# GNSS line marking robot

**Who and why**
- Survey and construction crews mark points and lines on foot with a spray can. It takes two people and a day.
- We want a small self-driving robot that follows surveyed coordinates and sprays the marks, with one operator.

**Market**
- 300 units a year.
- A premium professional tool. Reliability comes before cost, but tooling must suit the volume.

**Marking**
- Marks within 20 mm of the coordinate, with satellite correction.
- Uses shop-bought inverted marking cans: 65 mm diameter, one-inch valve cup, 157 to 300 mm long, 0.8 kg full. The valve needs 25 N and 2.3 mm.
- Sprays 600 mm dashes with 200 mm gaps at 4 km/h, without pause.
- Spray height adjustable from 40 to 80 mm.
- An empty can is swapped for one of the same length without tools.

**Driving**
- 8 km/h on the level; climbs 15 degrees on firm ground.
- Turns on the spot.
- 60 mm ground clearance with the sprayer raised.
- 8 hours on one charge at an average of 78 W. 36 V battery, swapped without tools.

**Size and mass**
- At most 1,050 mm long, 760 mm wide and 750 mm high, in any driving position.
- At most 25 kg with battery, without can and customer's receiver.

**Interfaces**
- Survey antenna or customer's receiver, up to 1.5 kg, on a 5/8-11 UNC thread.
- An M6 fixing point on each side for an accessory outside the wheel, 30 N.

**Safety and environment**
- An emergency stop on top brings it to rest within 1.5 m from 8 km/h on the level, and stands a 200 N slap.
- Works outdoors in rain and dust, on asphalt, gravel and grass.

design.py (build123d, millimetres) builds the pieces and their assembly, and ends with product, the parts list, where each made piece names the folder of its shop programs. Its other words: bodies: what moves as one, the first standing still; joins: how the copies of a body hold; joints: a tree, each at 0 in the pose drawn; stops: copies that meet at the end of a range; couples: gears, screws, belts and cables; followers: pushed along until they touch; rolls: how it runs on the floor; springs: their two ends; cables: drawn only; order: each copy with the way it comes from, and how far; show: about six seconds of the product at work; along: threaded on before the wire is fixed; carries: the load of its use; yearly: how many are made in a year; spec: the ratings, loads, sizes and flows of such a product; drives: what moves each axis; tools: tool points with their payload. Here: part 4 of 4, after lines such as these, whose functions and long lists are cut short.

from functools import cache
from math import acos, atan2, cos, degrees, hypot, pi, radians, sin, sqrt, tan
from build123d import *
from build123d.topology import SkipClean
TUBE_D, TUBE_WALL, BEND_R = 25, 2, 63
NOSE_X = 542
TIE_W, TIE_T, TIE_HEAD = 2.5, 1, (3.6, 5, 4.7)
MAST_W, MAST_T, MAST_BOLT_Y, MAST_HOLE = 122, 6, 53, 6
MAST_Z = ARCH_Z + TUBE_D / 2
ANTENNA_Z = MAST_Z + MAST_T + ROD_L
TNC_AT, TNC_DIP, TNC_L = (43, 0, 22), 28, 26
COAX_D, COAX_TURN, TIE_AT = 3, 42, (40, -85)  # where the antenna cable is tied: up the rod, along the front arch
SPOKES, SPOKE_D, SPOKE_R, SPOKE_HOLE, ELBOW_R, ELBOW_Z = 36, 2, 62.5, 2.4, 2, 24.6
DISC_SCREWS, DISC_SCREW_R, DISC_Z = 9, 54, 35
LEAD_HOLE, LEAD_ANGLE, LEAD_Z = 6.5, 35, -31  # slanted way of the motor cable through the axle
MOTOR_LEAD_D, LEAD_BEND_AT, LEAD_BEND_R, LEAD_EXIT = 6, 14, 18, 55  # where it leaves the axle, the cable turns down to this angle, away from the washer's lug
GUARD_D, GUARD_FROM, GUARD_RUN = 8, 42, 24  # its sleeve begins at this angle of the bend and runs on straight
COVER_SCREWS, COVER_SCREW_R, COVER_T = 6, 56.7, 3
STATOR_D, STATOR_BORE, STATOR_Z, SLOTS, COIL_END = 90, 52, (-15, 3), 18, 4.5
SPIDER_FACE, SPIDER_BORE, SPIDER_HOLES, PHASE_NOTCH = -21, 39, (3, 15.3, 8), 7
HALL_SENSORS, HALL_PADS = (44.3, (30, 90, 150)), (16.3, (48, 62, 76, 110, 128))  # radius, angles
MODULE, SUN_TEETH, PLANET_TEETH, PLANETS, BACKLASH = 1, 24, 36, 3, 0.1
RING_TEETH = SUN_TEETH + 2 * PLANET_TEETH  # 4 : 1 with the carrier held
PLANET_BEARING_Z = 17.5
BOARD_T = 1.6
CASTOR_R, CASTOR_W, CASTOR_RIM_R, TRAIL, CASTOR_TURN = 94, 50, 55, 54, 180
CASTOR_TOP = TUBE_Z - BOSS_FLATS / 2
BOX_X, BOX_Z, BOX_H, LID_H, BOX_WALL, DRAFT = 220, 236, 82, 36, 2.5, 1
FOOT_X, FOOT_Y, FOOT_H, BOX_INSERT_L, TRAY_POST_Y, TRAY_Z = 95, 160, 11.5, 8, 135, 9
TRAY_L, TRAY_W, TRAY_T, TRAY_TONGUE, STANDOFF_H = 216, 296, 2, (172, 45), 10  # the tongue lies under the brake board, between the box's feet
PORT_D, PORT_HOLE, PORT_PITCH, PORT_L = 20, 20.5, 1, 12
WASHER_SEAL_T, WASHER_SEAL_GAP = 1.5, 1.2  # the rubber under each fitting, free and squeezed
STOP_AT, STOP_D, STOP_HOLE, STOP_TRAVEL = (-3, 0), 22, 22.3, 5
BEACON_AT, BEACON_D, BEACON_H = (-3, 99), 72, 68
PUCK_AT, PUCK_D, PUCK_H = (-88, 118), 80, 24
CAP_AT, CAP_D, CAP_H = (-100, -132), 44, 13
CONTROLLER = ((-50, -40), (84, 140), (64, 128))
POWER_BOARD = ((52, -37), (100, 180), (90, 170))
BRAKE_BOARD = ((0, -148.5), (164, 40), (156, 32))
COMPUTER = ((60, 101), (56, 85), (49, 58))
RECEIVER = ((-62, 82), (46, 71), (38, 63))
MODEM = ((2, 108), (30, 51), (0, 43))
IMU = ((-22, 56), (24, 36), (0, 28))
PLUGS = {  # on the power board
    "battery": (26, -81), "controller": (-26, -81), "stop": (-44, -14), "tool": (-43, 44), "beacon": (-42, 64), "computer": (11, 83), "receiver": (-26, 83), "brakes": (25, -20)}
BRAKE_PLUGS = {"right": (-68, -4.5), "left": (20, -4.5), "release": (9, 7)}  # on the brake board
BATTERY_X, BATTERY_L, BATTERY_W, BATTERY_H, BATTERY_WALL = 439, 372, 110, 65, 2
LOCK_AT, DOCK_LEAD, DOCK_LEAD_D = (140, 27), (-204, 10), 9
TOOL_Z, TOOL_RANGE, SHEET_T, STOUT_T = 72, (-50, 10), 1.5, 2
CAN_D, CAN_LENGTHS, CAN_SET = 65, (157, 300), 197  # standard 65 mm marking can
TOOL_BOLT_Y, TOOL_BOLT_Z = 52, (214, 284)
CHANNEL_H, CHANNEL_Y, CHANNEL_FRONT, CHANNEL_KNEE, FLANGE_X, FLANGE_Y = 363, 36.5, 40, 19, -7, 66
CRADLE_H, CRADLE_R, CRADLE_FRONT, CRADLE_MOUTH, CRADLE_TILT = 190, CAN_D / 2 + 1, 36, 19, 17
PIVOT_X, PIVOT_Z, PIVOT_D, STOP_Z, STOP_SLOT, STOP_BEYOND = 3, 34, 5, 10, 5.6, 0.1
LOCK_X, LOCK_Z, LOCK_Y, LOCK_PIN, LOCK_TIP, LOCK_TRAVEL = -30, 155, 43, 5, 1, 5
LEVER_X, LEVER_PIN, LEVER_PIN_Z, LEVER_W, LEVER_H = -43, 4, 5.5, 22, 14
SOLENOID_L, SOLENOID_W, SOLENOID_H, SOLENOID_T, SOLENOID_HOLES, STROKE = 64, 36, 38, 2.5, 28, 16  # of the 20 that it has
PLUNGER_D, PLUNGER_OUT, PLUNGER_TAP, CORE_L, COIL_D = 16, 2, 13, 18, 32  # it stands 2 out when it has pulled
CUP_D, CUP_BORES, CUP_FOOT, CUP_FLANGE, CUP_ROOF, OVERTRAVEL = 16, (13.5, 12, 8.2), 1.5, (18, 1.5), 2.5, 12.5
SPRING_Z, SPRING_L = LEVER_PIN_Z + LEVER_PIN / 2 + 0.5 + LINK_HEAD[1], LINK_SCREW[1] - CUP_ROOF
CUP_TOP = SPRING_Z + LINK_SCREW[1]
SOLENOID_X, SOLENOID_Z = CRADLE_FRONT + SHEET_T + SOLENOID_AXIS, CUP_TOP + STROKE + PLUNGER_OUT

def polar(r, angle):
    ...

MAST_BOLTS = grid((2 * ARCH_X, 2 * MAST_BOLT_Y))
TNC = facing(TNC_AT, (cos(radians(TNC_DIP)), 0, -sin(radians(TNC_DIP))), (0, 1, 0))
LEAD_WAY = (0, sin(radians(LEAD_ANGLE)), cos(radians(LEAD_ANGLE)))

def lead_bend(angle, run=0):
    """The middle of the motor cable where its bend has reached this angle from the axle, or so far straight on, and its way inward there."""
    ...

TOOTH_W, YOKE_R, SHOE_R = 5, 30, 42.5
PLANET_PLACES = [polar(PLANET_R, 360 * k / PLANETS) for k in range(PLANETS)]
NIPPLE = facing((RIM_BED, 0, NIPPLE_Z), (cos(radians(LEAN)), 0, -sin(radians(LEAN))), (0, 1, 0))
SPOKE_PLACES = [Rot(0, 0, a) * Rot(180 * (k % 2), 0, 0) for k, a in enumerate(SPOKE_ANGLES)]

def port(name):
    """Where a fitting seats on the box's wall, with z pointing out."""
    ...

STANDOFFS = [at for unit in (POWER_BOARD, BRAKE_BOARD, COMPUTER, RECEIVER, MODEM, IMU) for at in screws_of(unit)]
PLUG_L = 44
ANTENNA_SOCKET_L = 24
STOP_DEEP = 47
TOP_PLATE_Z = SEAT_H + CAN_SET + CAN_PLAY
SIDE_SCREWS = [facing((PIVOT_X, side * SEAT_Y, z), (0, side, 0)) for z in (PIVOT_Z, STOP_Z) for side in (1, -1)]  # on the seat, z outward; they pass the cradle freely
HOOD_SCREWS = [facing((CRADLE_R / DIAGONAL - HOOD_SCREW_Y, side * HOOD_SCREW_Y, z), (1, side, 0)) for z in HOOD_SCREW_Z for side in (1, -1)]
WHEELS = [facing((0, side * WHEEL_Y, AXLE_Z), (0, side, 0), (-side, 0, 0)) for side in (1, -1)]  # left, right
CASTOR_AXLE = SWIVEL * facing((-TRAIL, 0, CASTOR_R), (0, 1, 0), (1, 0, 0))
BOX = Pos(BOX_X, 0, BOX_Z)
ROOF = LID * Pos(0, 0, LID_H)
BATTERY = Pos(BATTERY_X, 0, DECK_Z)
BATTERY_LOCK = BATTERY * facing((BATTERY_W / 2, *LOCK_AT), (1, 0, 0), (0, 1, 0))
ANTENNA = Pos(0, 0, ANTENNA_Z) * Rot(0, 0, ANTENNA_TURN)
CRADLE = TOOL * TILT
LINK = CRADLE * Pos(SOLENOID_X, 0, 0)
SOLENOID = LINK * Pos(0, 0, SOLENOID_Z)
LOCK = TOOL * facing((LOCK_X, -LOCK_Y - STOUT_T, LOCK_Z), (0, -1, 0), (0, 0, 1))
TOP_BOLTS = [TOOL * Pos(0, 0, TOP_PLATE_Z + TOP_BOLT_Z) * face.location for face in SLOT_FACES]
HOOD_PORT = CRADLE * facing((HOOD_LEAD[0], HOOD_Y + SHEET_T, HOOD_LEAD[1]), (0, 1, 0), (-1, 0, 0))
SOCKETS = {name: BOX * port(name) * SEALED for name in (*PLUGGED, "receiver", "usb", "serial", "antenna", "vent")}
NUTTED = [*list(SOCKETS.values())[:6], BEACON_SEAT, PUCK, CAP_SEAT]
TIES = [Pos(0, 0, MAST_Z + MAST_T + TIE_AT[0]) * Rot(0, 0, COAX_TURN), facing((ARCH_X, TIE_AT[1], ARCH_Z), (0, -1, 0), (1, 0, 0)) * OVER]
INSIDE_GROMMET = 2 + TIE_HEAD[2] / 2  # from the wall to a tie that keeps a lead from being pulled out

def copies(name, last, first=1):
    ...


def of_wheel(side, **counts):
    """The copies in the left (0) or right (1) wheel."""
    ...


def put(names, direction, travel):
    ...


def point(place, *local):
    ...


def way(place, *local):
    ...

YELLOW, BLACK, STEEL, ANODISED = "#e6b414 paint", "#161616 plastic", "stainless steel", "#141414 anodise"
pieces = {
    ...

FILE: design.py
    "Hanger nut": {"bought": "CLINCH M5", "finish": STEEL, "material": "stainless steel 420"},  # hardened, to bite stainless sheet
    **{name: {"bought": f"INSERT {size}"} for name, size in (("Lid insert", "M4x8"), ("Tray insert", "M4x6"), ("Seat insert", "M4x6"))},
    "Pivot washer": {"bought": "NYLON M5"},
}

SIDES = ("left", "right")
TOOL_COPIES = ["Channel-1", "Lock bracket-1", "Lock body-1", "Lock nut-1"]
CRADLE_COPIES = ["Cradle-1", "Seat-1", *copies("Seat insert", 8), *copies("Pivot screw", 2), *copies("Pivot washer", 2), *copies("Stop screw", 2), "Lever pin-1", "Solenoid frame-1", "Solenoid coil-1",
                 *copies("Solenoid screw", 2), "Heat pad-1", "Hood-1", "Hood floor-1", "Buffer-1", *copies("Hood screw", 4), "Hood grommet-1", "Solenoid lead tie-1"]
bodies = {
    "frame": ["Side tube-1"],
    "castor fork": ["Castor fork-1", *copies("Swivel race outer", 2), "Castor axle-1", *copies("Castor bearing inner", 2)],
    "castor wheel": ["Castor wheel-1", "Castor tyre-1", *copies("Castor bearing outer", 2)],
    "battery": ["Battery case-1", "Battery cells-1", "Battery board-1"],
    "battery key": ["Battery key-1"],
    "stop button": ["Stop button head-1"],
    "tool": TOOL_COPIES,
    "top plate": ["Top plate-1", *copies("Top plate washer", 3), *copies("Top plate bolt", 3), *copies("Top plate nut", 3)],
    "lock": ["Lock knob-1"],
    "cradle": CRADLE_COPIES,
    "trigger": ["Trigger lever-1", "Nozzle washer-1"],
    "plunger": ["Solenoid plunger-1", "Link screw-1", "Link spring-1"],
    "spring cup": ["Spring cup-1", "Plunger pin-1"],
}

FRAME_WELDS = [  # TIG
    *[(f"Side tube-{k}", other) for k in (1, 2) for other in ("Nose boss-1", f"Rail-{k}", f"Axle tab-{2 * k - 1}", f"Mount tab-{k}")],
    *[(f"Rail-{k}", other) for k in (1, 2) for other in ("Arch-1", "Arch-2", "Bearer-1", "Bearer-2", "Deck-1", f"Axle tab-{2 * k}")],
    *[(f"Arch bush-{k + 1}", f"Arch-{1 if x < 0 else 2}") for k, (x, _) in enumerate(MAST_BOLTS)],
    ("Bridge-1", "Arch-1"), ("Bridge-1", "Arch-2"), ("Nose stub-1", "Nose boss-1"), ("Nose stub-1", "Deck-1")]
joins = [
    *[[a, b, "weld"] for a, b in FRAME_WELDS],
    *[[a, b, "weld"] for a, b in (("Runner-1", "Hanger-1"), ("Runner-2", "Hanger-1"), ("Lock bracket-1", "Channel-1"), ("Hood floor-1", "Hood-1"))],  # TIG
    *[[copy, host, "press"] for name, n, host in (  # the inserts are melted in by their knurls, the nuts and standoffs clinched
        ("Lid insert", 4, "Box-1"), ("Tray insert", 4, "Box-1"), ("Box insert", 4, "Box-1"), ("Seat insert", 8, "Seat-1"),
        ("Standoff", len(STANDOFFS), "Tray-1"), ("Controller nut", 4, "Tray-1"), ("Hanger nut", 4, "Hanger-1")) for copy in copies(name, n)],
    ["Lever pin-1", "Seat-1", "press"], ["Plunger pin-1", "Spring cup-1", "press"], ["Nozzle washer-1", "Trigger lever-1", "snap"],
    ["Antenna cable tie-1", "Rod-1", "tie"], ["Antenna cable tie-2", "Arch-2", "tie"], ["Gasket-1", "Lid-1", "glue"],
    ["Buffer-1", "Hood floor-1", "glue"], ["Heat pad-1", "Solenoid frame-1", "glue"],  # both self-adhesive
    ["Battery board-1", "Battery cells-1", "glue"],  # taped on and wired inside the bought pack
]

SPRAY_WAY, CRADLE_RANGE = way(CRADLE, 0, 0, 1), [-STOP_BEYOND, CRADLE_TILT + STOP_BEYOND]
joints = [
    {"name": "castor swivel", "type": "hinge", "on": "frame", "moves": "castor fork", "at": [NOSE_X, 0, CASTOR_TOP], "axis": [0, 0, 1]},
    {"name": "castor wheel", "type": "hinge", "on": "castor fork", "moves": "castor wheel", "at": point(CASTOR_AXLE), "axis": [0, 1, 0]},
    {"name": "tool height", "type": "slide", "on": "frame", "moves": "tool", "at": [FLANGE_X, 0, TOOL_Z + TOOL_BOLT_Z[0]], "axis": [0, 0, 1], "range": list(TOOL_RANGE), "holds_by": ["Height washer-1", "Channel-1"]},
    {"name": "top plate", "type": "slide", "on": "tool", "moves": "top plate", "at": [CHANNEL_FRONT, 0, TOOL_Z + TOP_PLATE_Z], "axis": [0, 0, 1], "range": [can - CAN_SET for can in CAN_LENGTHS], "holds_by": ["Top plate nut-1", "Channel-1"]},
    {"name": "lock", "type": "slide", "on": "tool", "moves": "lock", "at": point(LOCK), "axis": [0, -1, 0], "range": [0, LOCK_TRAVEL], "holds_by": ["Lock knob-1", "Lock body-1"]},
    {"name": "cradle", "type": "hinge", "on": "tool", "moves": "cradle", "at": [PIVOT_X, 0, TOOL_Z + PIVOT_Z], "axis": [0, 1, 0], "range": CRADLE_RANGE, "after": {"lock": LOCK_TRAVEL}, "holds_by": ["Lock knob-1", "Cradle-1"]},
    {"name": "spray", "type": "slide", "on": "cradle", "moves": "plunger", "at": point(SOLENOID), "axis": SPRAY_WAY, "range": [0, STROKE]},
    {"name": "overtravel", "type": "slide", "on": "plunger", "moves": "spring cup", "at": point(LINK, 0, 0, CUP_TOP), "axis": way(CRADLE, 0, 0, -1), "range": [0, OVERTRAVEL], "after": {"spray": STROKE}},
    {"name": "trigger", "type": "hinge", "on": "cradle", "moves": "trigger", "at": point(CRADLE, LEVER_X, 0, LEVER_PIN_Z), "axis": [0, -1, 0], "range": [-0.2, degrees(atan2(STROKE, SOLENOID_X - LEVER_X)) + 0.2]},
    {"name": "stop button", "type": "slide", "on": "frame", "moves": "stop button", "at": point(ROOF, *STOP_AT, 0), "axis": [0, 0, -1], "range": [0, STOP_TRAVEL], "holds_by": ["Stop button head-1", "Stop button body-1"]},
    {"name": "battery key", "type": "hinge", "on": "battery", "moves": "battery key", "at": point(BATTERY_LOCK), "axis": [-1, 0, 0], "range": [-45, 45], "holds_by": ["Battery key-1", "Battery case-1"]},  # on, locked, released
    {"name": "battery", "type": "slide", "on": "frame", "moves": "battery", "at": point(BATTERY), "axis": [0, 1, 0], "range": [0, BATTERY_L], "comes_out": True, "after": {"battery key": 45}, "holds_by": ["Battery case-1", "Battery dock-1"]},  # by the bolt of the pack's lock, which isn't drawn
]
SOLENOID_PULL = (16, 80)  # N at the stroke's start and home, on 2.7 A, warm or cold; 25 halfway, and 30 or more home on 0.65 A. The valve and what is lifted take 12.5, the spring 25 at most
couples, drives = [], [{"joint": "spray", "by": ["Solenoid coil-1", "Solenoid plunger-1"], "rated": SOLENOID_PULL[0], "peak": SOLENOID_PULL[1], "speed": 400}]
GEAR_RATIO, GEAR_YIELD = RING_TEETH / SUN_TEETH, 0.95
MOTOR_TORQUE = (2.5, 2.9)  # rated, and at the 9 A to which the controller is set: more would lift the castor; a 15 degree slope takes 1.8
wheel_steps = []

for s, (side, wheel) in enumerate(zip(SIDES, WHEELS)):
    n, out, inward = s + 1, way(wheel, 0, 0, 1), way(wheel, 0, 0, -1)
    one = {name: f"{name}-{n}" for name in pieces}
    hub_rings, rotor_rings = ([[f"{name} bearing {ring}-{2 * s + k}" for ring in ("inner", "outer")] for k in (1, 2)] for name in ("Hub", "Rotor"))
    seals, planets = of_wheel(s, Seal=2), range(PLANETS * s + 1, PLANETS * n + 1)
    bodies[f"{side} wheel"] = of_wheel(s, Hub_shell=1, Hub_cover=1, Cover_screw=COVER_SCREWS, Ring_gear=1, Hub_bearing_outer=2, Seal=2, Spoke=SPOKES, Nipple=SPOKES, Rim=1, Rim_tape=1, Inner_tube=1, Tyre=1, Wheel_disc=1, Disc_screw=DISC_SCREWS)
    bodies[f"{side} rotor"] = of_wheel(s, Magnet_ring=1, Rotor_disc=1, Sun_gear=1, Rotor_bearing_outer=2)
    joints += [{"name": f"{side} {part}", "type": "hinge", "on": "frame", "moves": f"{side} {part}", "at": point(wheel), "axis": [0, 1, 0]} for part in ("wheel", "rotor")]
    drives.append({"joint": f"{side} wheel", "by": [one["Stator"], one["Magnet ring"]], "rated": MOTOR_TORQUE[0] * GEAR_RATIO * GEAR_YIELD, "peak": MOTOR_TORQUE[1] * GEAR_RATIO * GEAR_YIELD, "speed": 646})  # 8 km/h
    for k, at in zip(planets, PLANET_PLACES):
        name = f"{side} planet {k - PLANETS * s}"
        bodies[name] = [f"Planet gear-{k}", f"Planet bearing outer-{k}"]
        joints.append({"name": name, "type": "hinge", "on": "frame", "moves": name, "at": point(wheel, *at, PLANET_BEARING_Z), "axis": [0, 1, 0]})
        couples.append({"follows": name, "drive": f"{side} wheel", "ratio": RING_TEETH / PLANET_TEETH, "between": [f"Planet gear-{k}", one["Ring gear"]]})
        joins += [[f"Planet pin-{k}", one["Planet carrier"], "press"], [f"Planet bearing outer-{k}", f"Planet gear-{k}", "snap"], [f"Planet bearing inner-{k}", f"Planet pin-{k}", "press"], [f"Circlip-{k}", f"Planet pin-{k}", "snap"]]
    couples.append({"follows": f"{side} rotor", "drive": f"{side} planet 1", "ratio": -PLANET_TEETH / SUN_TEETH, "between": [one["Sun gear"], f"Planet gear-{planets[0]}"]})
    joins += [[one["Spider"], one["Axle"], "glue"], [one["Stator"], one["Spider"], "glue"], [one["Magnet ring"], one["Rotor disc"], "glue"], [one["Rim tape"], one["Rim"], "glue"]]
    joins += [[outer, one["Rotor disc"], "glue"] for _, outer in rotor_rings]
    joins += [[sensor, one[host], how] for sensor in of_wheel(s, Hall_sensor=3) for host, how in (("Stator", "glue"), ("Hall board", "solder"))]
    joins += [[a, b, "press"] for a, b in (
        (one["Stator pin"], one["Spider"]), (one["Sun gear"], one["Rotor disc"]), (one["Ring gear"], one["Hub shell"]), (one["Key"], one["Axle"]),
        (hub_rings[0][0], one["Axle"]), (hub_rings[1][0], one["Planet carrier"]), (hub_rings[0][1], one["Hub cover"]), (hub_rings[1][1], one["Hub shell"]),
        (seals[0], one["Hub cover"]), (seals[1], one["Hub shell"]))]
    spokes, nipples = of_wheel(s, Spoke=SPOKES), of_wheel(s, Nipple=SPOKES)
    wheel_steps.append({"group": f"{side} wheel", "steps": [
        {"put": [one["Axle"]]},
        put(one["Key"], [0, 0, -1], 15),
        {"group": f"{side} stator", "steps": [{"put": [one["Spider"]]}, put(one["Stator pin"], way(wheel, 1, 0, 0), 15), put([one["Stator"], one["Winding"]], out, 40),
                                             put(of_wheel(s, Hall_sensor=3), inward, 15), put(one["Hall board"], inward, 20), put(of_wheel(s, Hall_screw=2), inward, 20)]},
        put(f"@{side} stator", out, 110),  # the cable, still without its plug, is drawn through the axle, soldered on and laid in the groove
        {"group": f"{side} rotor", "steps": [{"put": [one["Rotor disc"]]}, *[put(rings, inward, 25) for rings in rotor_rings[::-1]], put(one["Sun gear"], out, 20), put(one["Magnet ring"], inward, 30)]},
        put(f"@{side} rotor", out, 100),
        put(one["Sleeve"], out, 70),
        {"group": f"{side} carrier", "steps": [
            {"put": [one["Planet carrier"]]}, put([f"Planet pin-{k}" for k in planets], inward, 20),
            *[step for k in planets for step in (
                {"group": f"planet {k}", "steps": [{"put": [f"Planet gear-{k}"]}, put([f"Planet bearing inner-{k}", f"Planet bearing outer-{k}"], inward, 15)]}, put(f"@planet {k}", inward, 20))],
            put([f"Circlip-{k}" for k in planets], inward, 10)]},
        put(f"@{side} carrier", out, 70),
        {"group": f"{side} laced wheel", "steps": [
            {"put": [one["Hub shell"]]}, put(hub_rings[1], inward, 80), put(seals[1], out, 10), put(one["Ring gear"], inward, 60),
            {"put": spokes, "in_place": "threaded"}, put(one["Rim"], out, 60),  # each spoke is hooked through its flange and swung out to the rim
            *[put(nipple, way(wheel * place * NIPPLE, 0, 0, 1), 25) for nipple, place in zip(nipples, SPOKE_PLACES)],
            {"put": [one["Rim tape"]], "in_place": "wound"}, {"put": [one["Inner tube"]], "in_place": "opened"}, {"put": [one["Tyre"]], "in_place": "opened"}]},  # tube and tyre are levered over the rim, then pumped up
        put(f"@{side} laced wheel", out, 120),
        {"group": f"{side} cover", "steps": [{"put": [one["Hub cover"]]}, put(hub_rings[0], out, 20), put(seals[0], inward, 10)]},
        put(f"@{side} cover", inward, 60),  # on a bead of sealant; the cable's way through the axle is potted; neither is drawn
        put(of_wheel(s, Cover_screw=COVER_SCREWS), inward, 20),
        put(one["Cable guard"], way(wheel * Rot(-LEAD_EXIT, 0, 0), 0, 0, -1), 40),  # then the cable gets its plug
        put(one["Wheel disc"], out, 70),
        put(of_wheel(s, Disc_screw=DISC_SCREWS), out, 20),
        put(f"Thrust washer-{2 * s + 1}", out, 30), put(f"Thrust washer-{2 * s + 2}", inward, 30)]})
    wheel_steps += [put(f"@{side} wheel", [0, 0, -1], 260),
                    *[put(f"{name}-{2 * s + k}", direction, 30) for k, direction in ((1, out), (2, inward)) for name in ("Axle washer", "Axle nut")]]

UP, DOWN, AFT, FORE, LEFT, RIGHT = [0, 0, 1], [0, 0, -1], [-1, 0, 0], [1, 0, 0], [0, 1, 0], [0, -1, 0]


def along(names, places, sign=1, travel=25):
    """One step for each copy, along the z of its place."""
    return [put(name, way(place, 0, 0, sign), travel) for name, place in zip(names, places)]


FITTINGS = [*copies("Socket", 2), "Tool socket-1", "Receiver socket-1", "USB socket-1", "Serial socket-1", "Antenna socket-1", "Vent-1"]
SEAT_PLACES = [CRADLE * place for place in SIDE_SCREWS + HOOD_SCREWS]
order = [
    {"put": ["Nose boss-1"]},
    put("Side tube-1", LEFT, 40), put("Side tube-2", RIGHT, 40),
    put("Rail-1", RIGHT, 60), put("Rail-2", LEFT, 60),
    put(copies("Bearer", 2), UP, 40), put("Nose stub-1", AFT, 30), put("Deck-1", UP, 50),
    put([*copies("Axle tab", 4), *copies("Mount tab", 2)], DOWN, 40),
    put(copies("Arch", 2), UP, 40), put(copies("Arch bush", 4), UP, 40), put("Bridge-1", UP, 40),
    *wheel_steps,
    put(["Castor stem-1", *copies("Swivel race inner", 2), *bodies["castor fork"], *bodies["castor wheel"]], DOWN, 60),
    put("Castor washer-1", UP, 20), put("Castor bolt-1", UP, 50),
    {"group": "box", "steps": [
        {"put": ["Box-1"]}, put([*copies("Lid insert", 4), *copies("Tray insert", 4)], UP, 15), put(copies("Box insert", 4), DOWN, 15),
        {"group": "tray", "steps": [
            {"put": ["Tray-1"]}, put([*copies("Standoff", len(STANDOFFS)), *copies("Controller nut", 4)], DOWN, 20),
            put(["Motor controller-1", "Power board-1", "Brake board-1", "Computer-1", "Receiver-1", "Modem-1", "Inertial sensor-1"], UP, 40),
            put([*copies("Board screw", len(STANDOFFS)), *copies("Controller screw", 4)], UP, 30)]},
        put("@tray", UP, 90), put(copies("Tray screw", 4), UP, 20),
        *along([*copies("Panel seal", 6), "Antenna seal-1", "Vent seal-1"], SOCKETS.values()), *along(FITTINGS, SOCKETS.values()),
        *along([*copies("Panel nut", 6), "Antenna nut-1", "Vent nut-1"], SOCKETS.values(), -1, 11),
        *along(["Battery grommet-1"], [BOX * port("battery")])]},
    put("@box", UP, 150), put(copies("Box washer", 4), DOWN, 10), put(copies("Box screw", 4), DOWN, 20),
    put(["Battery dock-1", *bodies["battery"], "Battery key-1"], UP, 80), put(copies("Dock washer", 4), DOWN, 10), put(copies("Dock screw", 4), DOWN, 20),
    {"put": ["Battery lead tie-1"], "in_place": "tied"},
    {"group": "lid", "steps": [
        {"put": ["Lid-1"]}, put("Gasket-1", DOWN, 15), put(["Stop button seal-1", "Beacon gasket-1", "Puck gasket-1", "Cap gasket-1"], UP, 10),
        put(["Stop button body-1", "Stop button head-1"], UP, 30), put("Stop button nut-1", DOWN, 40), put("Stop button contacts-1", DOWN, 40),
        put(["Beacon base-1", "Beacon lamp-1", "Beacon dome-1"], UP, 30), put(["Modem antenna-1", "Bluetooth antenna-1"], UP, 30), put(copies("Panel nut", 9, 7), DOWN, 40)]},
    put("@lid", UP, 60), put(copies("Lid screw", 4), UP, 50),
    *along([*copies("Plug", 2), "Tool plug-1"], NUTTED[:3], 1, 15),
    {"group": "hanger", "steps": [
        {"put": ["Hanger-1"]}, put(copies("Hanger nut", 4), FORE, 10),
        put("Runner-1", LEFT, 20), put("Runner-2", RIGHT, 20)]},
    put("@hanger", AFT, 160), put(copies("Runner washer", 4), DOWN, 15), put(copies("Runner screw", 4), DOWN, 25),
    {"group": "mast", "steps": [{"put": ["Mast plate-1"]}, put("Rod bolt-1", DOWN, 40), put("Rod-1", UP, 30)]},
    put("@mast", UP, 40), put(copies("Mast screw", 4), UP, 50),
    put([f"Antenna {part}-1" for part in ("base", "bumper", "dome", "element", "bush", "plug")], UP, 30), {"put": copies("Antenna cable tie", 2), "in_place": "tied"},
    {"group": "tool", "steps": [
        {"put": ["Channel-1"]}, put("Lock bracket-1", AFT, 20), put("Top plate-1", AFT, 60),
        *along(copies("Top plate washer", 3), TOP_BOLTS, -1, 5), *along(copies("Top plate bolt", 3), TOP_BOLTS, -1, 15), *along(copies("Top plate nut", 3), TOP_BOLTS),
        {"group": "cradle", "steps": [
            {"put": ["Cradle-1"]},
            {"group": "solenoid", "steps": [
                {"put": ["Solenoid frame-1", "Solenoid coil-1", "Solenoid plunger-1"]}, *[put(name, way(CRADLE, 0, 0, -1), 60) for name in ("Spring cup-1", "Link spring-1", "Link screw-1")]]},
            put("@solenoid", way(CRADLE, 1, 0, 0), 30), put(copies("Solenoid screw", 2), way(CRADLE, -1, 0, 0), 20),
            {"group": "seat", "steps": [
                {"put": ["Seat-1"]}, *along(copies("Seat insert", 8), SEAT_PLACES, 1, 15),
                {"group": "trigger", "steps": [{"put": ["Trigger lever-1"]}, put("Nozzle washer-1", SPRAY_WAY, 15)]},
                put("@trigger", way(CRADLE, 0, 0, -1), 25), put("Lever pin-1", RIGHT, 40)]},
            put("@seat", way(CRADLE, 0, 0, -1), 50), put("Plunger pin-1", RIGHT, 30),
            {"group": "hood", "steps": [
                {"put": ["Hood-1"]}, put("Hood floor-1", way(CRADLE, 0, 0, -1), 15), put("Buffer-1", SPRAY_WAY, 15), put("Hood grommet-1", LEFT, 15), {"put": ["Solenoid lead tie-1"], "in_place": "tied"}]},
            put("Heat pad-1", way(CRADLE, 1, 0, 0), 15), put("@hood", way(CRADLE, 1, 0, 0), 60), *along(copies("Hood screw", 4), SEAT_PLACES[4:])]},
        put("@cradle", AFT, 120),
        put(copies("Pivot washer", 2), AFT, 60), *along(copies("Pivot screw", 2), SEAT_PLACES), *along(copies("Stop screw", 2), SEAT_PLACES[2:]),
        put("Lock nut-1", AFT, 30), put(["Lock body-1", "Lock knob-1"], RIGHT, 25)]},
    put("@tool", AFT, 200), put(copies("Height washer", 4), AFT, 15), put(copies("Height bolt", 4), AFT, 20),
]


TIED = (TUBE_D + COAX_D + 0.2) / 2
LEAD_END = (0, 0, -SHEET_T - INSIDE_GROMMET - TIE_W)  # of the solenoid lead's sheath, in the hood
PHASE_Z = (SPIDER_FACE + STATOR_Z[0]) / 2


def cable(d, *legs, finish="black rubber"):
    """Each leg is a body, a place and the (point, direction) pairs that the cable passes there."""
    return {"d": d, "finish": finish, "through": [[body, point(place, *at), way(place, *Vector(heading).normalized())] for body, place, *stations in legs for at, heading in stations]}


def in_box(d, *stations, finish="grey rubber"):
    return cable(d, ("frame", BOX, *stations), finish=finish)


def behind(name, aside=0):
    """The solder cups of a socket."""
    return point(port(name), aside, 0, WASHER_SEAL_GAP - PORT_L), way(port(name), 0, 0, 1)


def on_board(unit, x, y, height=0):
    return unit[0][0] + x, unit[0][1] + y, TRAY_Z + STANDOFF_H + BOARD_T + height


def from_plug(name):
    return on_board(POWER_BOARD, *PLUGS[name]), UP


def from_brake_plug(name):
    return on_board(BRAKE_BOARD, *BRAKE_PLUGS[name]), UP


def terminal(y):
    return CONTROLLER[0][0] + 8 - CONTROLLER[1][0] / 2, CONTROLLER[0][1] + y, TRAY_Z + TRAY_T + 16


def under_lid(at, depth=PORT_L):
    return (*at, BOX_H + LID_H + WASHER_SEAL_GAP - depth), UP


def on_lead(distance):
    return (0, distance * LEAD_WAY[1], LEAD_Z + distance * LEAD_WAY[2]), LEAD_WAY

# Rails:   36 V (30 to 42), 30 A fuse: battery, by its key switch and protection board, to the power board, 2 x 4 mm2; the converters behind a 3 A fuse
#          36 V switched by two 35 A stop relays in series: motor controller, and the solenoid behind a 3 A fuse. It carries the motors' full 2 x 20 A (26 A at 30 V); as the controller is set, 12 A.
#          The computer closes the first with a precharge relay, which charges the controller through a 47 ohm PTC; it reads this rail, closes the second when it is up, and finds a welded contact by it
#          12 V 1.5 A, converter on the power board, each lead behind a resettable fuse: stop button and relays 0.4 A, beacon 0.2 A, socket for the owner's receiver 0.5 A
#          12 V release 0.15 A: only while both stop contacts are shut, the switched rail is up and the computer asks for drive; to the brake board, 2 x 0.25 mm2
#          5 V 2.5 A, converter on the power board: computer, and through it receiver, modem and inertial sensor
# Devices: each hub motor and its three Hall sensors: one channel of the motor controller, 3 x 1.5 mm2 + 5 x 0.14 mm2
#          brakes: without release, a relay's break contacts load each motor with three resistors (11 N m at 8 km/h, at rest in 1 m, 7 J in each), and a second later another's short it:
#          it then creeps at 0.04 m/s on 3 degrees and 0.3 on 15; none is mechanical. 4 x 1 mm2 with the channel's enable. To wheel the robot by hand, the two motor plugs are taken off
#          solenoid: current-regulating driver on the power board, 2 x 0.75 mm2; 2.7 A for 0.05 s, then 0.65 A, timed by the driver itself: 7.2 W when hot, on 600 mm dashes at the spraying speed of 4 km/h.
#          Between marks the computer reads the coil's return, and so sees an open cut-out, fuse or lead
#          beacon: three MOSFETs on the power board, 4 x 0.25 mm2
#          stop button: two NC contacts, of which either alone cuts the switched rail, applies the brakes and takes the controller's enables away, 3 x 0.34 mm2; the computer reads both
#          controller: CAN from the computer
#          the owner's receiver: 12 V and ground from the power board on two pins of its socket; transmit, receive and signal ground from the computer's second RS232 port on the other three, 3 x 0.14 mm2
#          antennas: coaxial cables to receiver, modem and computer
# The lid's cables have slack, so that it can be laid beside the box. Each cable is drawn as one strand, whatever its cores
cables = [
    cable(DOCK_LEAD_D, ("frame", BATTERY, ((1 - BATTERY_W / 2, *DOCK_LEAD), AFT), ((-10 - BATTERY_W / 2, *DOCK_LEAD), AFT), ((-96, -210, 19), (-1, 0, 0.4))),
          ("frame", BOX * port("battery"), ((0, 0, 3), DOWN), ((0, 0, -12), DOWN)), ("frame", BOX, ((86, -142, 50), (-0.2, 1, -0.1)), (from_plug("battery")[0], DOWN))),
    in_box(6, from_plug("controller"), ((-30, -86, 58), (-3, 2, 0)), (terminal(0), DOWN), finish="red rubber"),
    in_box(6, (terminal(45), UP), ((-84, 32, 52), LEFT), ((-84, 108, 40), (0, 1, -0.3)), behind("left motor")),
    in_box(6, (terminal(-45), UP), ((-84, -108, 48), (0, -1, -0.1)), behind("right motor")),
    in_box(5, from_brake_plug("left"), ((4, -122, 70), (-1, 2, 0.2)), ((-26, -56, 68), (-1, 2, -0.3)), ((-60, -12, 54), (-3, 1.6, -0.6)), (terminal(36), DOWN)),
    in_box(5, from_brake_plug("right"), ((-69, -126, 58), (0, 1, 0.1)), ((-77, -92, 55), (-0.4, 1, -0.5)), (terminal(-36), DOWN)),
    in_box(3, from_plug("brakes"), ((62, -80, 56), (-1, -1.3, 0)), ((26, -124, 54), (-1, -1.1, -0.2)), (from_brake_plug("release")[0], DOWN)),
    in_box(4, from_plug("stop"), ((22, -90, 72), (0.6, -1, 0.6)), ((80, -100, 88), (1, 0.4, 0)), ((96, -34, 86), (-0.3, 1, -0.1)), ((28, -10, 50), (-1, 0, -0.2)), under_lid((STOP_AT[0] + 5, STOP_AT[1] - 10), STOP_DEEP)),
    in_box(4, from_plug("tool"), ((-16, 30, 56), (-1, 1.4, 0)), ((-80, 130, 62), (-1, 1, 0)), behind("tool")),
    in_box(4, from_plug("beacon"), ((26, 38, 62), (1, 0.6, 0.5)), ((84, 70, 88), (0.3, 1, 0.1)), ((64, 134, 86), (-1, 0.2, -0.1)), ((14, 112, 76), (-1, -0.7, 0.1)), under_lid(BEACON_AT)),
    in_box(5, from_plug("computer"), ((48, 68, 56), (-1, 2, 0)), (on_board(COMPUTER, -24, -10, 8), DOWN)),
    in_box(3, from_plug("receiver"), ((4, 64, 70), (-2, 1.4, 0.2)), ((-70, 100, 72), AFT), behind("receiver")),
    in_box(3, (on_board(COMPUTER, -24, -2, 8), UP), ((6, 100, 54), AFT), ((-70, 106, 52), AFT), behind("receiver", 5)),
    in_box(3, (on_board(COMPUTER, -14, -37, 6), UP), ((24, 56, 44), (-3, -1, 0)), ((-40, 14, 44), (-1, -1, 0)), (terminal(20), DOWN)),
    in_box(3, (on_board(COMPUTER, -24, 20, 8), UP), ((-10, 118, 46), AFT), (on_board(RECEIVER, 6, 29, 7), DOWN)),
    in_box(3, (on_board(COMPUTER, -12, 34, 15), UP), ((30, 118, 56), (-1, -1, 0)), (on_board(MODEM, 11, -6, 5), DOWN)),
    in_box(3, (on_board(COMPUTER, -24, -20, 8), UP), ((10, 70, 43), (-2, -1, 0)), (on_board(IMU, 8, 0, 6), DOWN)),
    in_box(4, (on_board(COMPUTER, 8, 34, 15), UP), ((79, 146, 51), (1, 1.5, 0)), behind("usb")),
    in_box(3, (on_board(COMPUTER, -24, 6, 8), UP), ((8, 92, 42), AFT), ((-94, 98, 31), (-2, 0.5, -1)), behind("serial")),
    in_box(2, (on_board(RECEIVER, 0, -29, 8), UP), ((-64, 20, 70), RIGHT), ((-80, -80, 68), (-1, -2, 0)), behind("antenna"), finish="black rubber"),
    in_box(2, (on_board(MODEM, 11, 8, 5), UP), ((-8, 66, 84), (-1, -1, 0.2)), ((-74, 68, 86), (-1, 1, 0)), under_lid(PUCK_AT), finish="black rubber"),
    in_box(2, (on_board(COMPUTER, 23, -14, 6), UP), ((60, -40, 82), (-1, -2, 0)), ((-66, -120, 84), (-3, -1, 0)), under_lid(CAP_AT), finish="black rubber"),
    cable(5, ("frame", NUTTED[2], ((0, 0, PLUG_L), UP)),  # its loop lasts for the tool's lowest setting
          ("frame", Pos(), ((8, 124, 272), (-0.1, -1, -1.6)), ((50, 98, 202), (1, -0.3, -1)), ((102, 88, 132), (0, -0.2, -1)), ((68, 74, 100), (-1, -0.5, 0.3))),
          ("cradle", HOOD_PORT, ((0, 0, 6), DOWN), (LEAD_END, DOWN))),
    *[cable(2, ("cradle", HOOD_PORT * Pos(0, side, 0), (LEAD_END, (-1, 0, -1))),  # its two cores, up to the coil
            ("cradle", SOLENOID * Pos(-1.5 * side, 0, 0), ((-1, 16, side - 6), (0.5, 0.6, 1)), ((0, SOLENOID_W / 2 + 1.5, 2), UP), ((0, COIL_D / 2, 14), (0, -1, 1))), finish=finish)
      for side, finish in ((1, "red rubber"), (-1, "black rubber"))],
    cable(COAX_D, ("frame", ANTENNA * TNC, ((0, 0, TNC_L), UP)),  # the antenna's cable
          ("frame", Pos(0, 0, ANTENNA_Z), ((50, -44, -12), (-1, 2, -0.3)), ((22, 2, -14), (-1, 1.2, -0.5))), ("frame", TIES[0], ((TIED, 0, 20), DOWN), ((TIED, 0, -20), DOWN)),
          ("frame", Pos(0, 0, MAST_Z + MAST_T), ((26, 10, 2), FORE), ((59, 2, 3), (2, -1, 0)), ((69, -18, -12), (0, -1, -0.8))), ("frame", TIES[1], ((TIED, 0, 25), DOWN), ((TIED, 0, -15), DOWN)),
          ("frame", Pos(), ((64, -126, 440), DOWN), ((44, -102, 318), DOWN)), ("frame", SOCKETS["antenna"], ((0, 0, ANTENNA_SOCKET_L), DOWN))),
]
for side, wheel, plug in zip((1, -1), WHEELS, NUTTED):
    loop = [((-13, 181, 156), (-1, -1.3, 0.3)), ((-40, 156, 204), (-0.15, -0.2, 1)), ((-6, 143, 260), (1, -0.05, 0.2))]
    cables += [
        cable(MOTOR_LEAD_D, ("frame", plug, ((0, 0, PLUG_L), UP)), ("frame", Pos(), *[((x, side * y, z), (-u, -side * v, -w)) for (x, y, z), (u, v, w) in loop[::-1]]),
              ("frame", wheel, lead_bend(LEAD_EXIT, GUARD_RUN), lead_bend(LEAD_EXIT), lead_bend(LEAD_ANGLE), on_lead(12))),
        cable(5.2, ("frame", wheel, on_lead(12), ((0, SPIDER_BORE / 2, PHASE_Z), LEFT), ((0, YOKE_R - 2, PHASE_Z), LEFT)), finish="yellow rubber"),
        cable(1.5, ("frame", wheel, on_lead(12), ((4, 12.5, -15), (1, 0.3, 0)), ((*polar(HALL_PADS[0], HALL_PADS[1][0]), SPIDER_FACE), DOWN)), finish="red rubber")]

DASHES = [(-200, -800), (-1000, -1600)]
product = {
    "name": "GNSS line marking robot",
    "yearly": 300,
    "pieces": pieces,
    "bodies": bodies,
    "joins": joins,
    "joints": joints,
    "couples": couples,
    "followers": [{"joint": "trigger", "between": ["Trigger lever-1", "Plunger pin-1"], "toward": -1}],
    "springs": [{"copy": "Link spring-1", "from": ["plunger", point(LINK, 0, 0, SPRING_Z)], "to": ["spring cup", point(LINK, 0, 0, SPRING_Z + SPRING_L)]}],
    "stops": [
        *[{"joint": "tool height", "at": at, "between": ["Channel-1", "Height bolt-1"]} for at in TOOL_RANGE],
        *[{"joint": "top plate", "at": can - CAN_SET, "between": ["Top plate bolt-1", "Channel-1"]} for can in CAN_LENGTHS],
        *[{"joint": "cradle", "at": at, "between": ["Stop screw-1", "Channel-1"]} for at in CRADLE_RANGE],
        {"joint": "spray", "at": 0, "between": ["Spring cup-1", "Buffer-1"]}, {"joint": "spray", "at": STROKE, "between": ["Solenoid plunger-1", "Solenoid frame-1"]},
        *[{"joint": "overtravel", "at": at, "between": ["Spring cup-1", stop]} for at, stop in ((0, "Solenoid plunger-1"), (OVERTRAVEL, "Link screw-1"))]],
    "drives": drives,
    "tools": [{"on": "Seat-1", "at": point(CRADLE, 0, 0, LEVER_H), "payload_kg": 0.8}],  # a full 750 ml can
    "rolls": {"along": FORE, "wheels": [["left wheel", "Tyre-1"], ["right wheel", "Tyre-2"], ["castor wheel", "Castor tyre-1"]]},
    "cables": cables,
    "order": order,
    "show": [
        {"move": {"lock": LOCK_TRAVEL}, "seconds": 0.3}, {"move": {"cradle": CRADLE_TILT}, "seconds": 0.6}, {"move": {"lock": 0, "tool height": -30}, "seconds": 0.5}, {"light": True, "seconds": 0.2},
        *[step for start, end in DASHES for step in (
            {"move": {"roll": start}, "seconds": 0.4, "steady": True}, {"move": {"spray": STROKE}, "seconds": 0.1},
            {"move": {"roll": end}, "seconds": 1.2, "steady": True}, {"move": {"spray": 0}, "seconds": 0.1})],
        {"move": {"roll": DASHES[-1][1] + 2 * TRAIL, "castor swivel": 180}, "seconds": 0.8}],
    "carries": [{"on": ["Seat-1"], "newtons": 8}, {"on": ["Rod-1"], "newtons": 15}],  # the can; the owner's receiver
    "spec": {"size": [None, 688, None], "grams": 22000, "volts": 36, "watts": 78, "run_hours": 8,
             "work": [{"drive": "spray", "by": "motor", "out": "trigger", "travel": 9, "newtons": 25 * -LEVER_X, "rated": SOLENOID_PULL[0]}],  # 25 N at the nozzle, anywhere in the stroke
             "loads": [{"on": "Stop button body-1", "newtons": 200, "way": DOWN}]},  # a slap with the palm
}
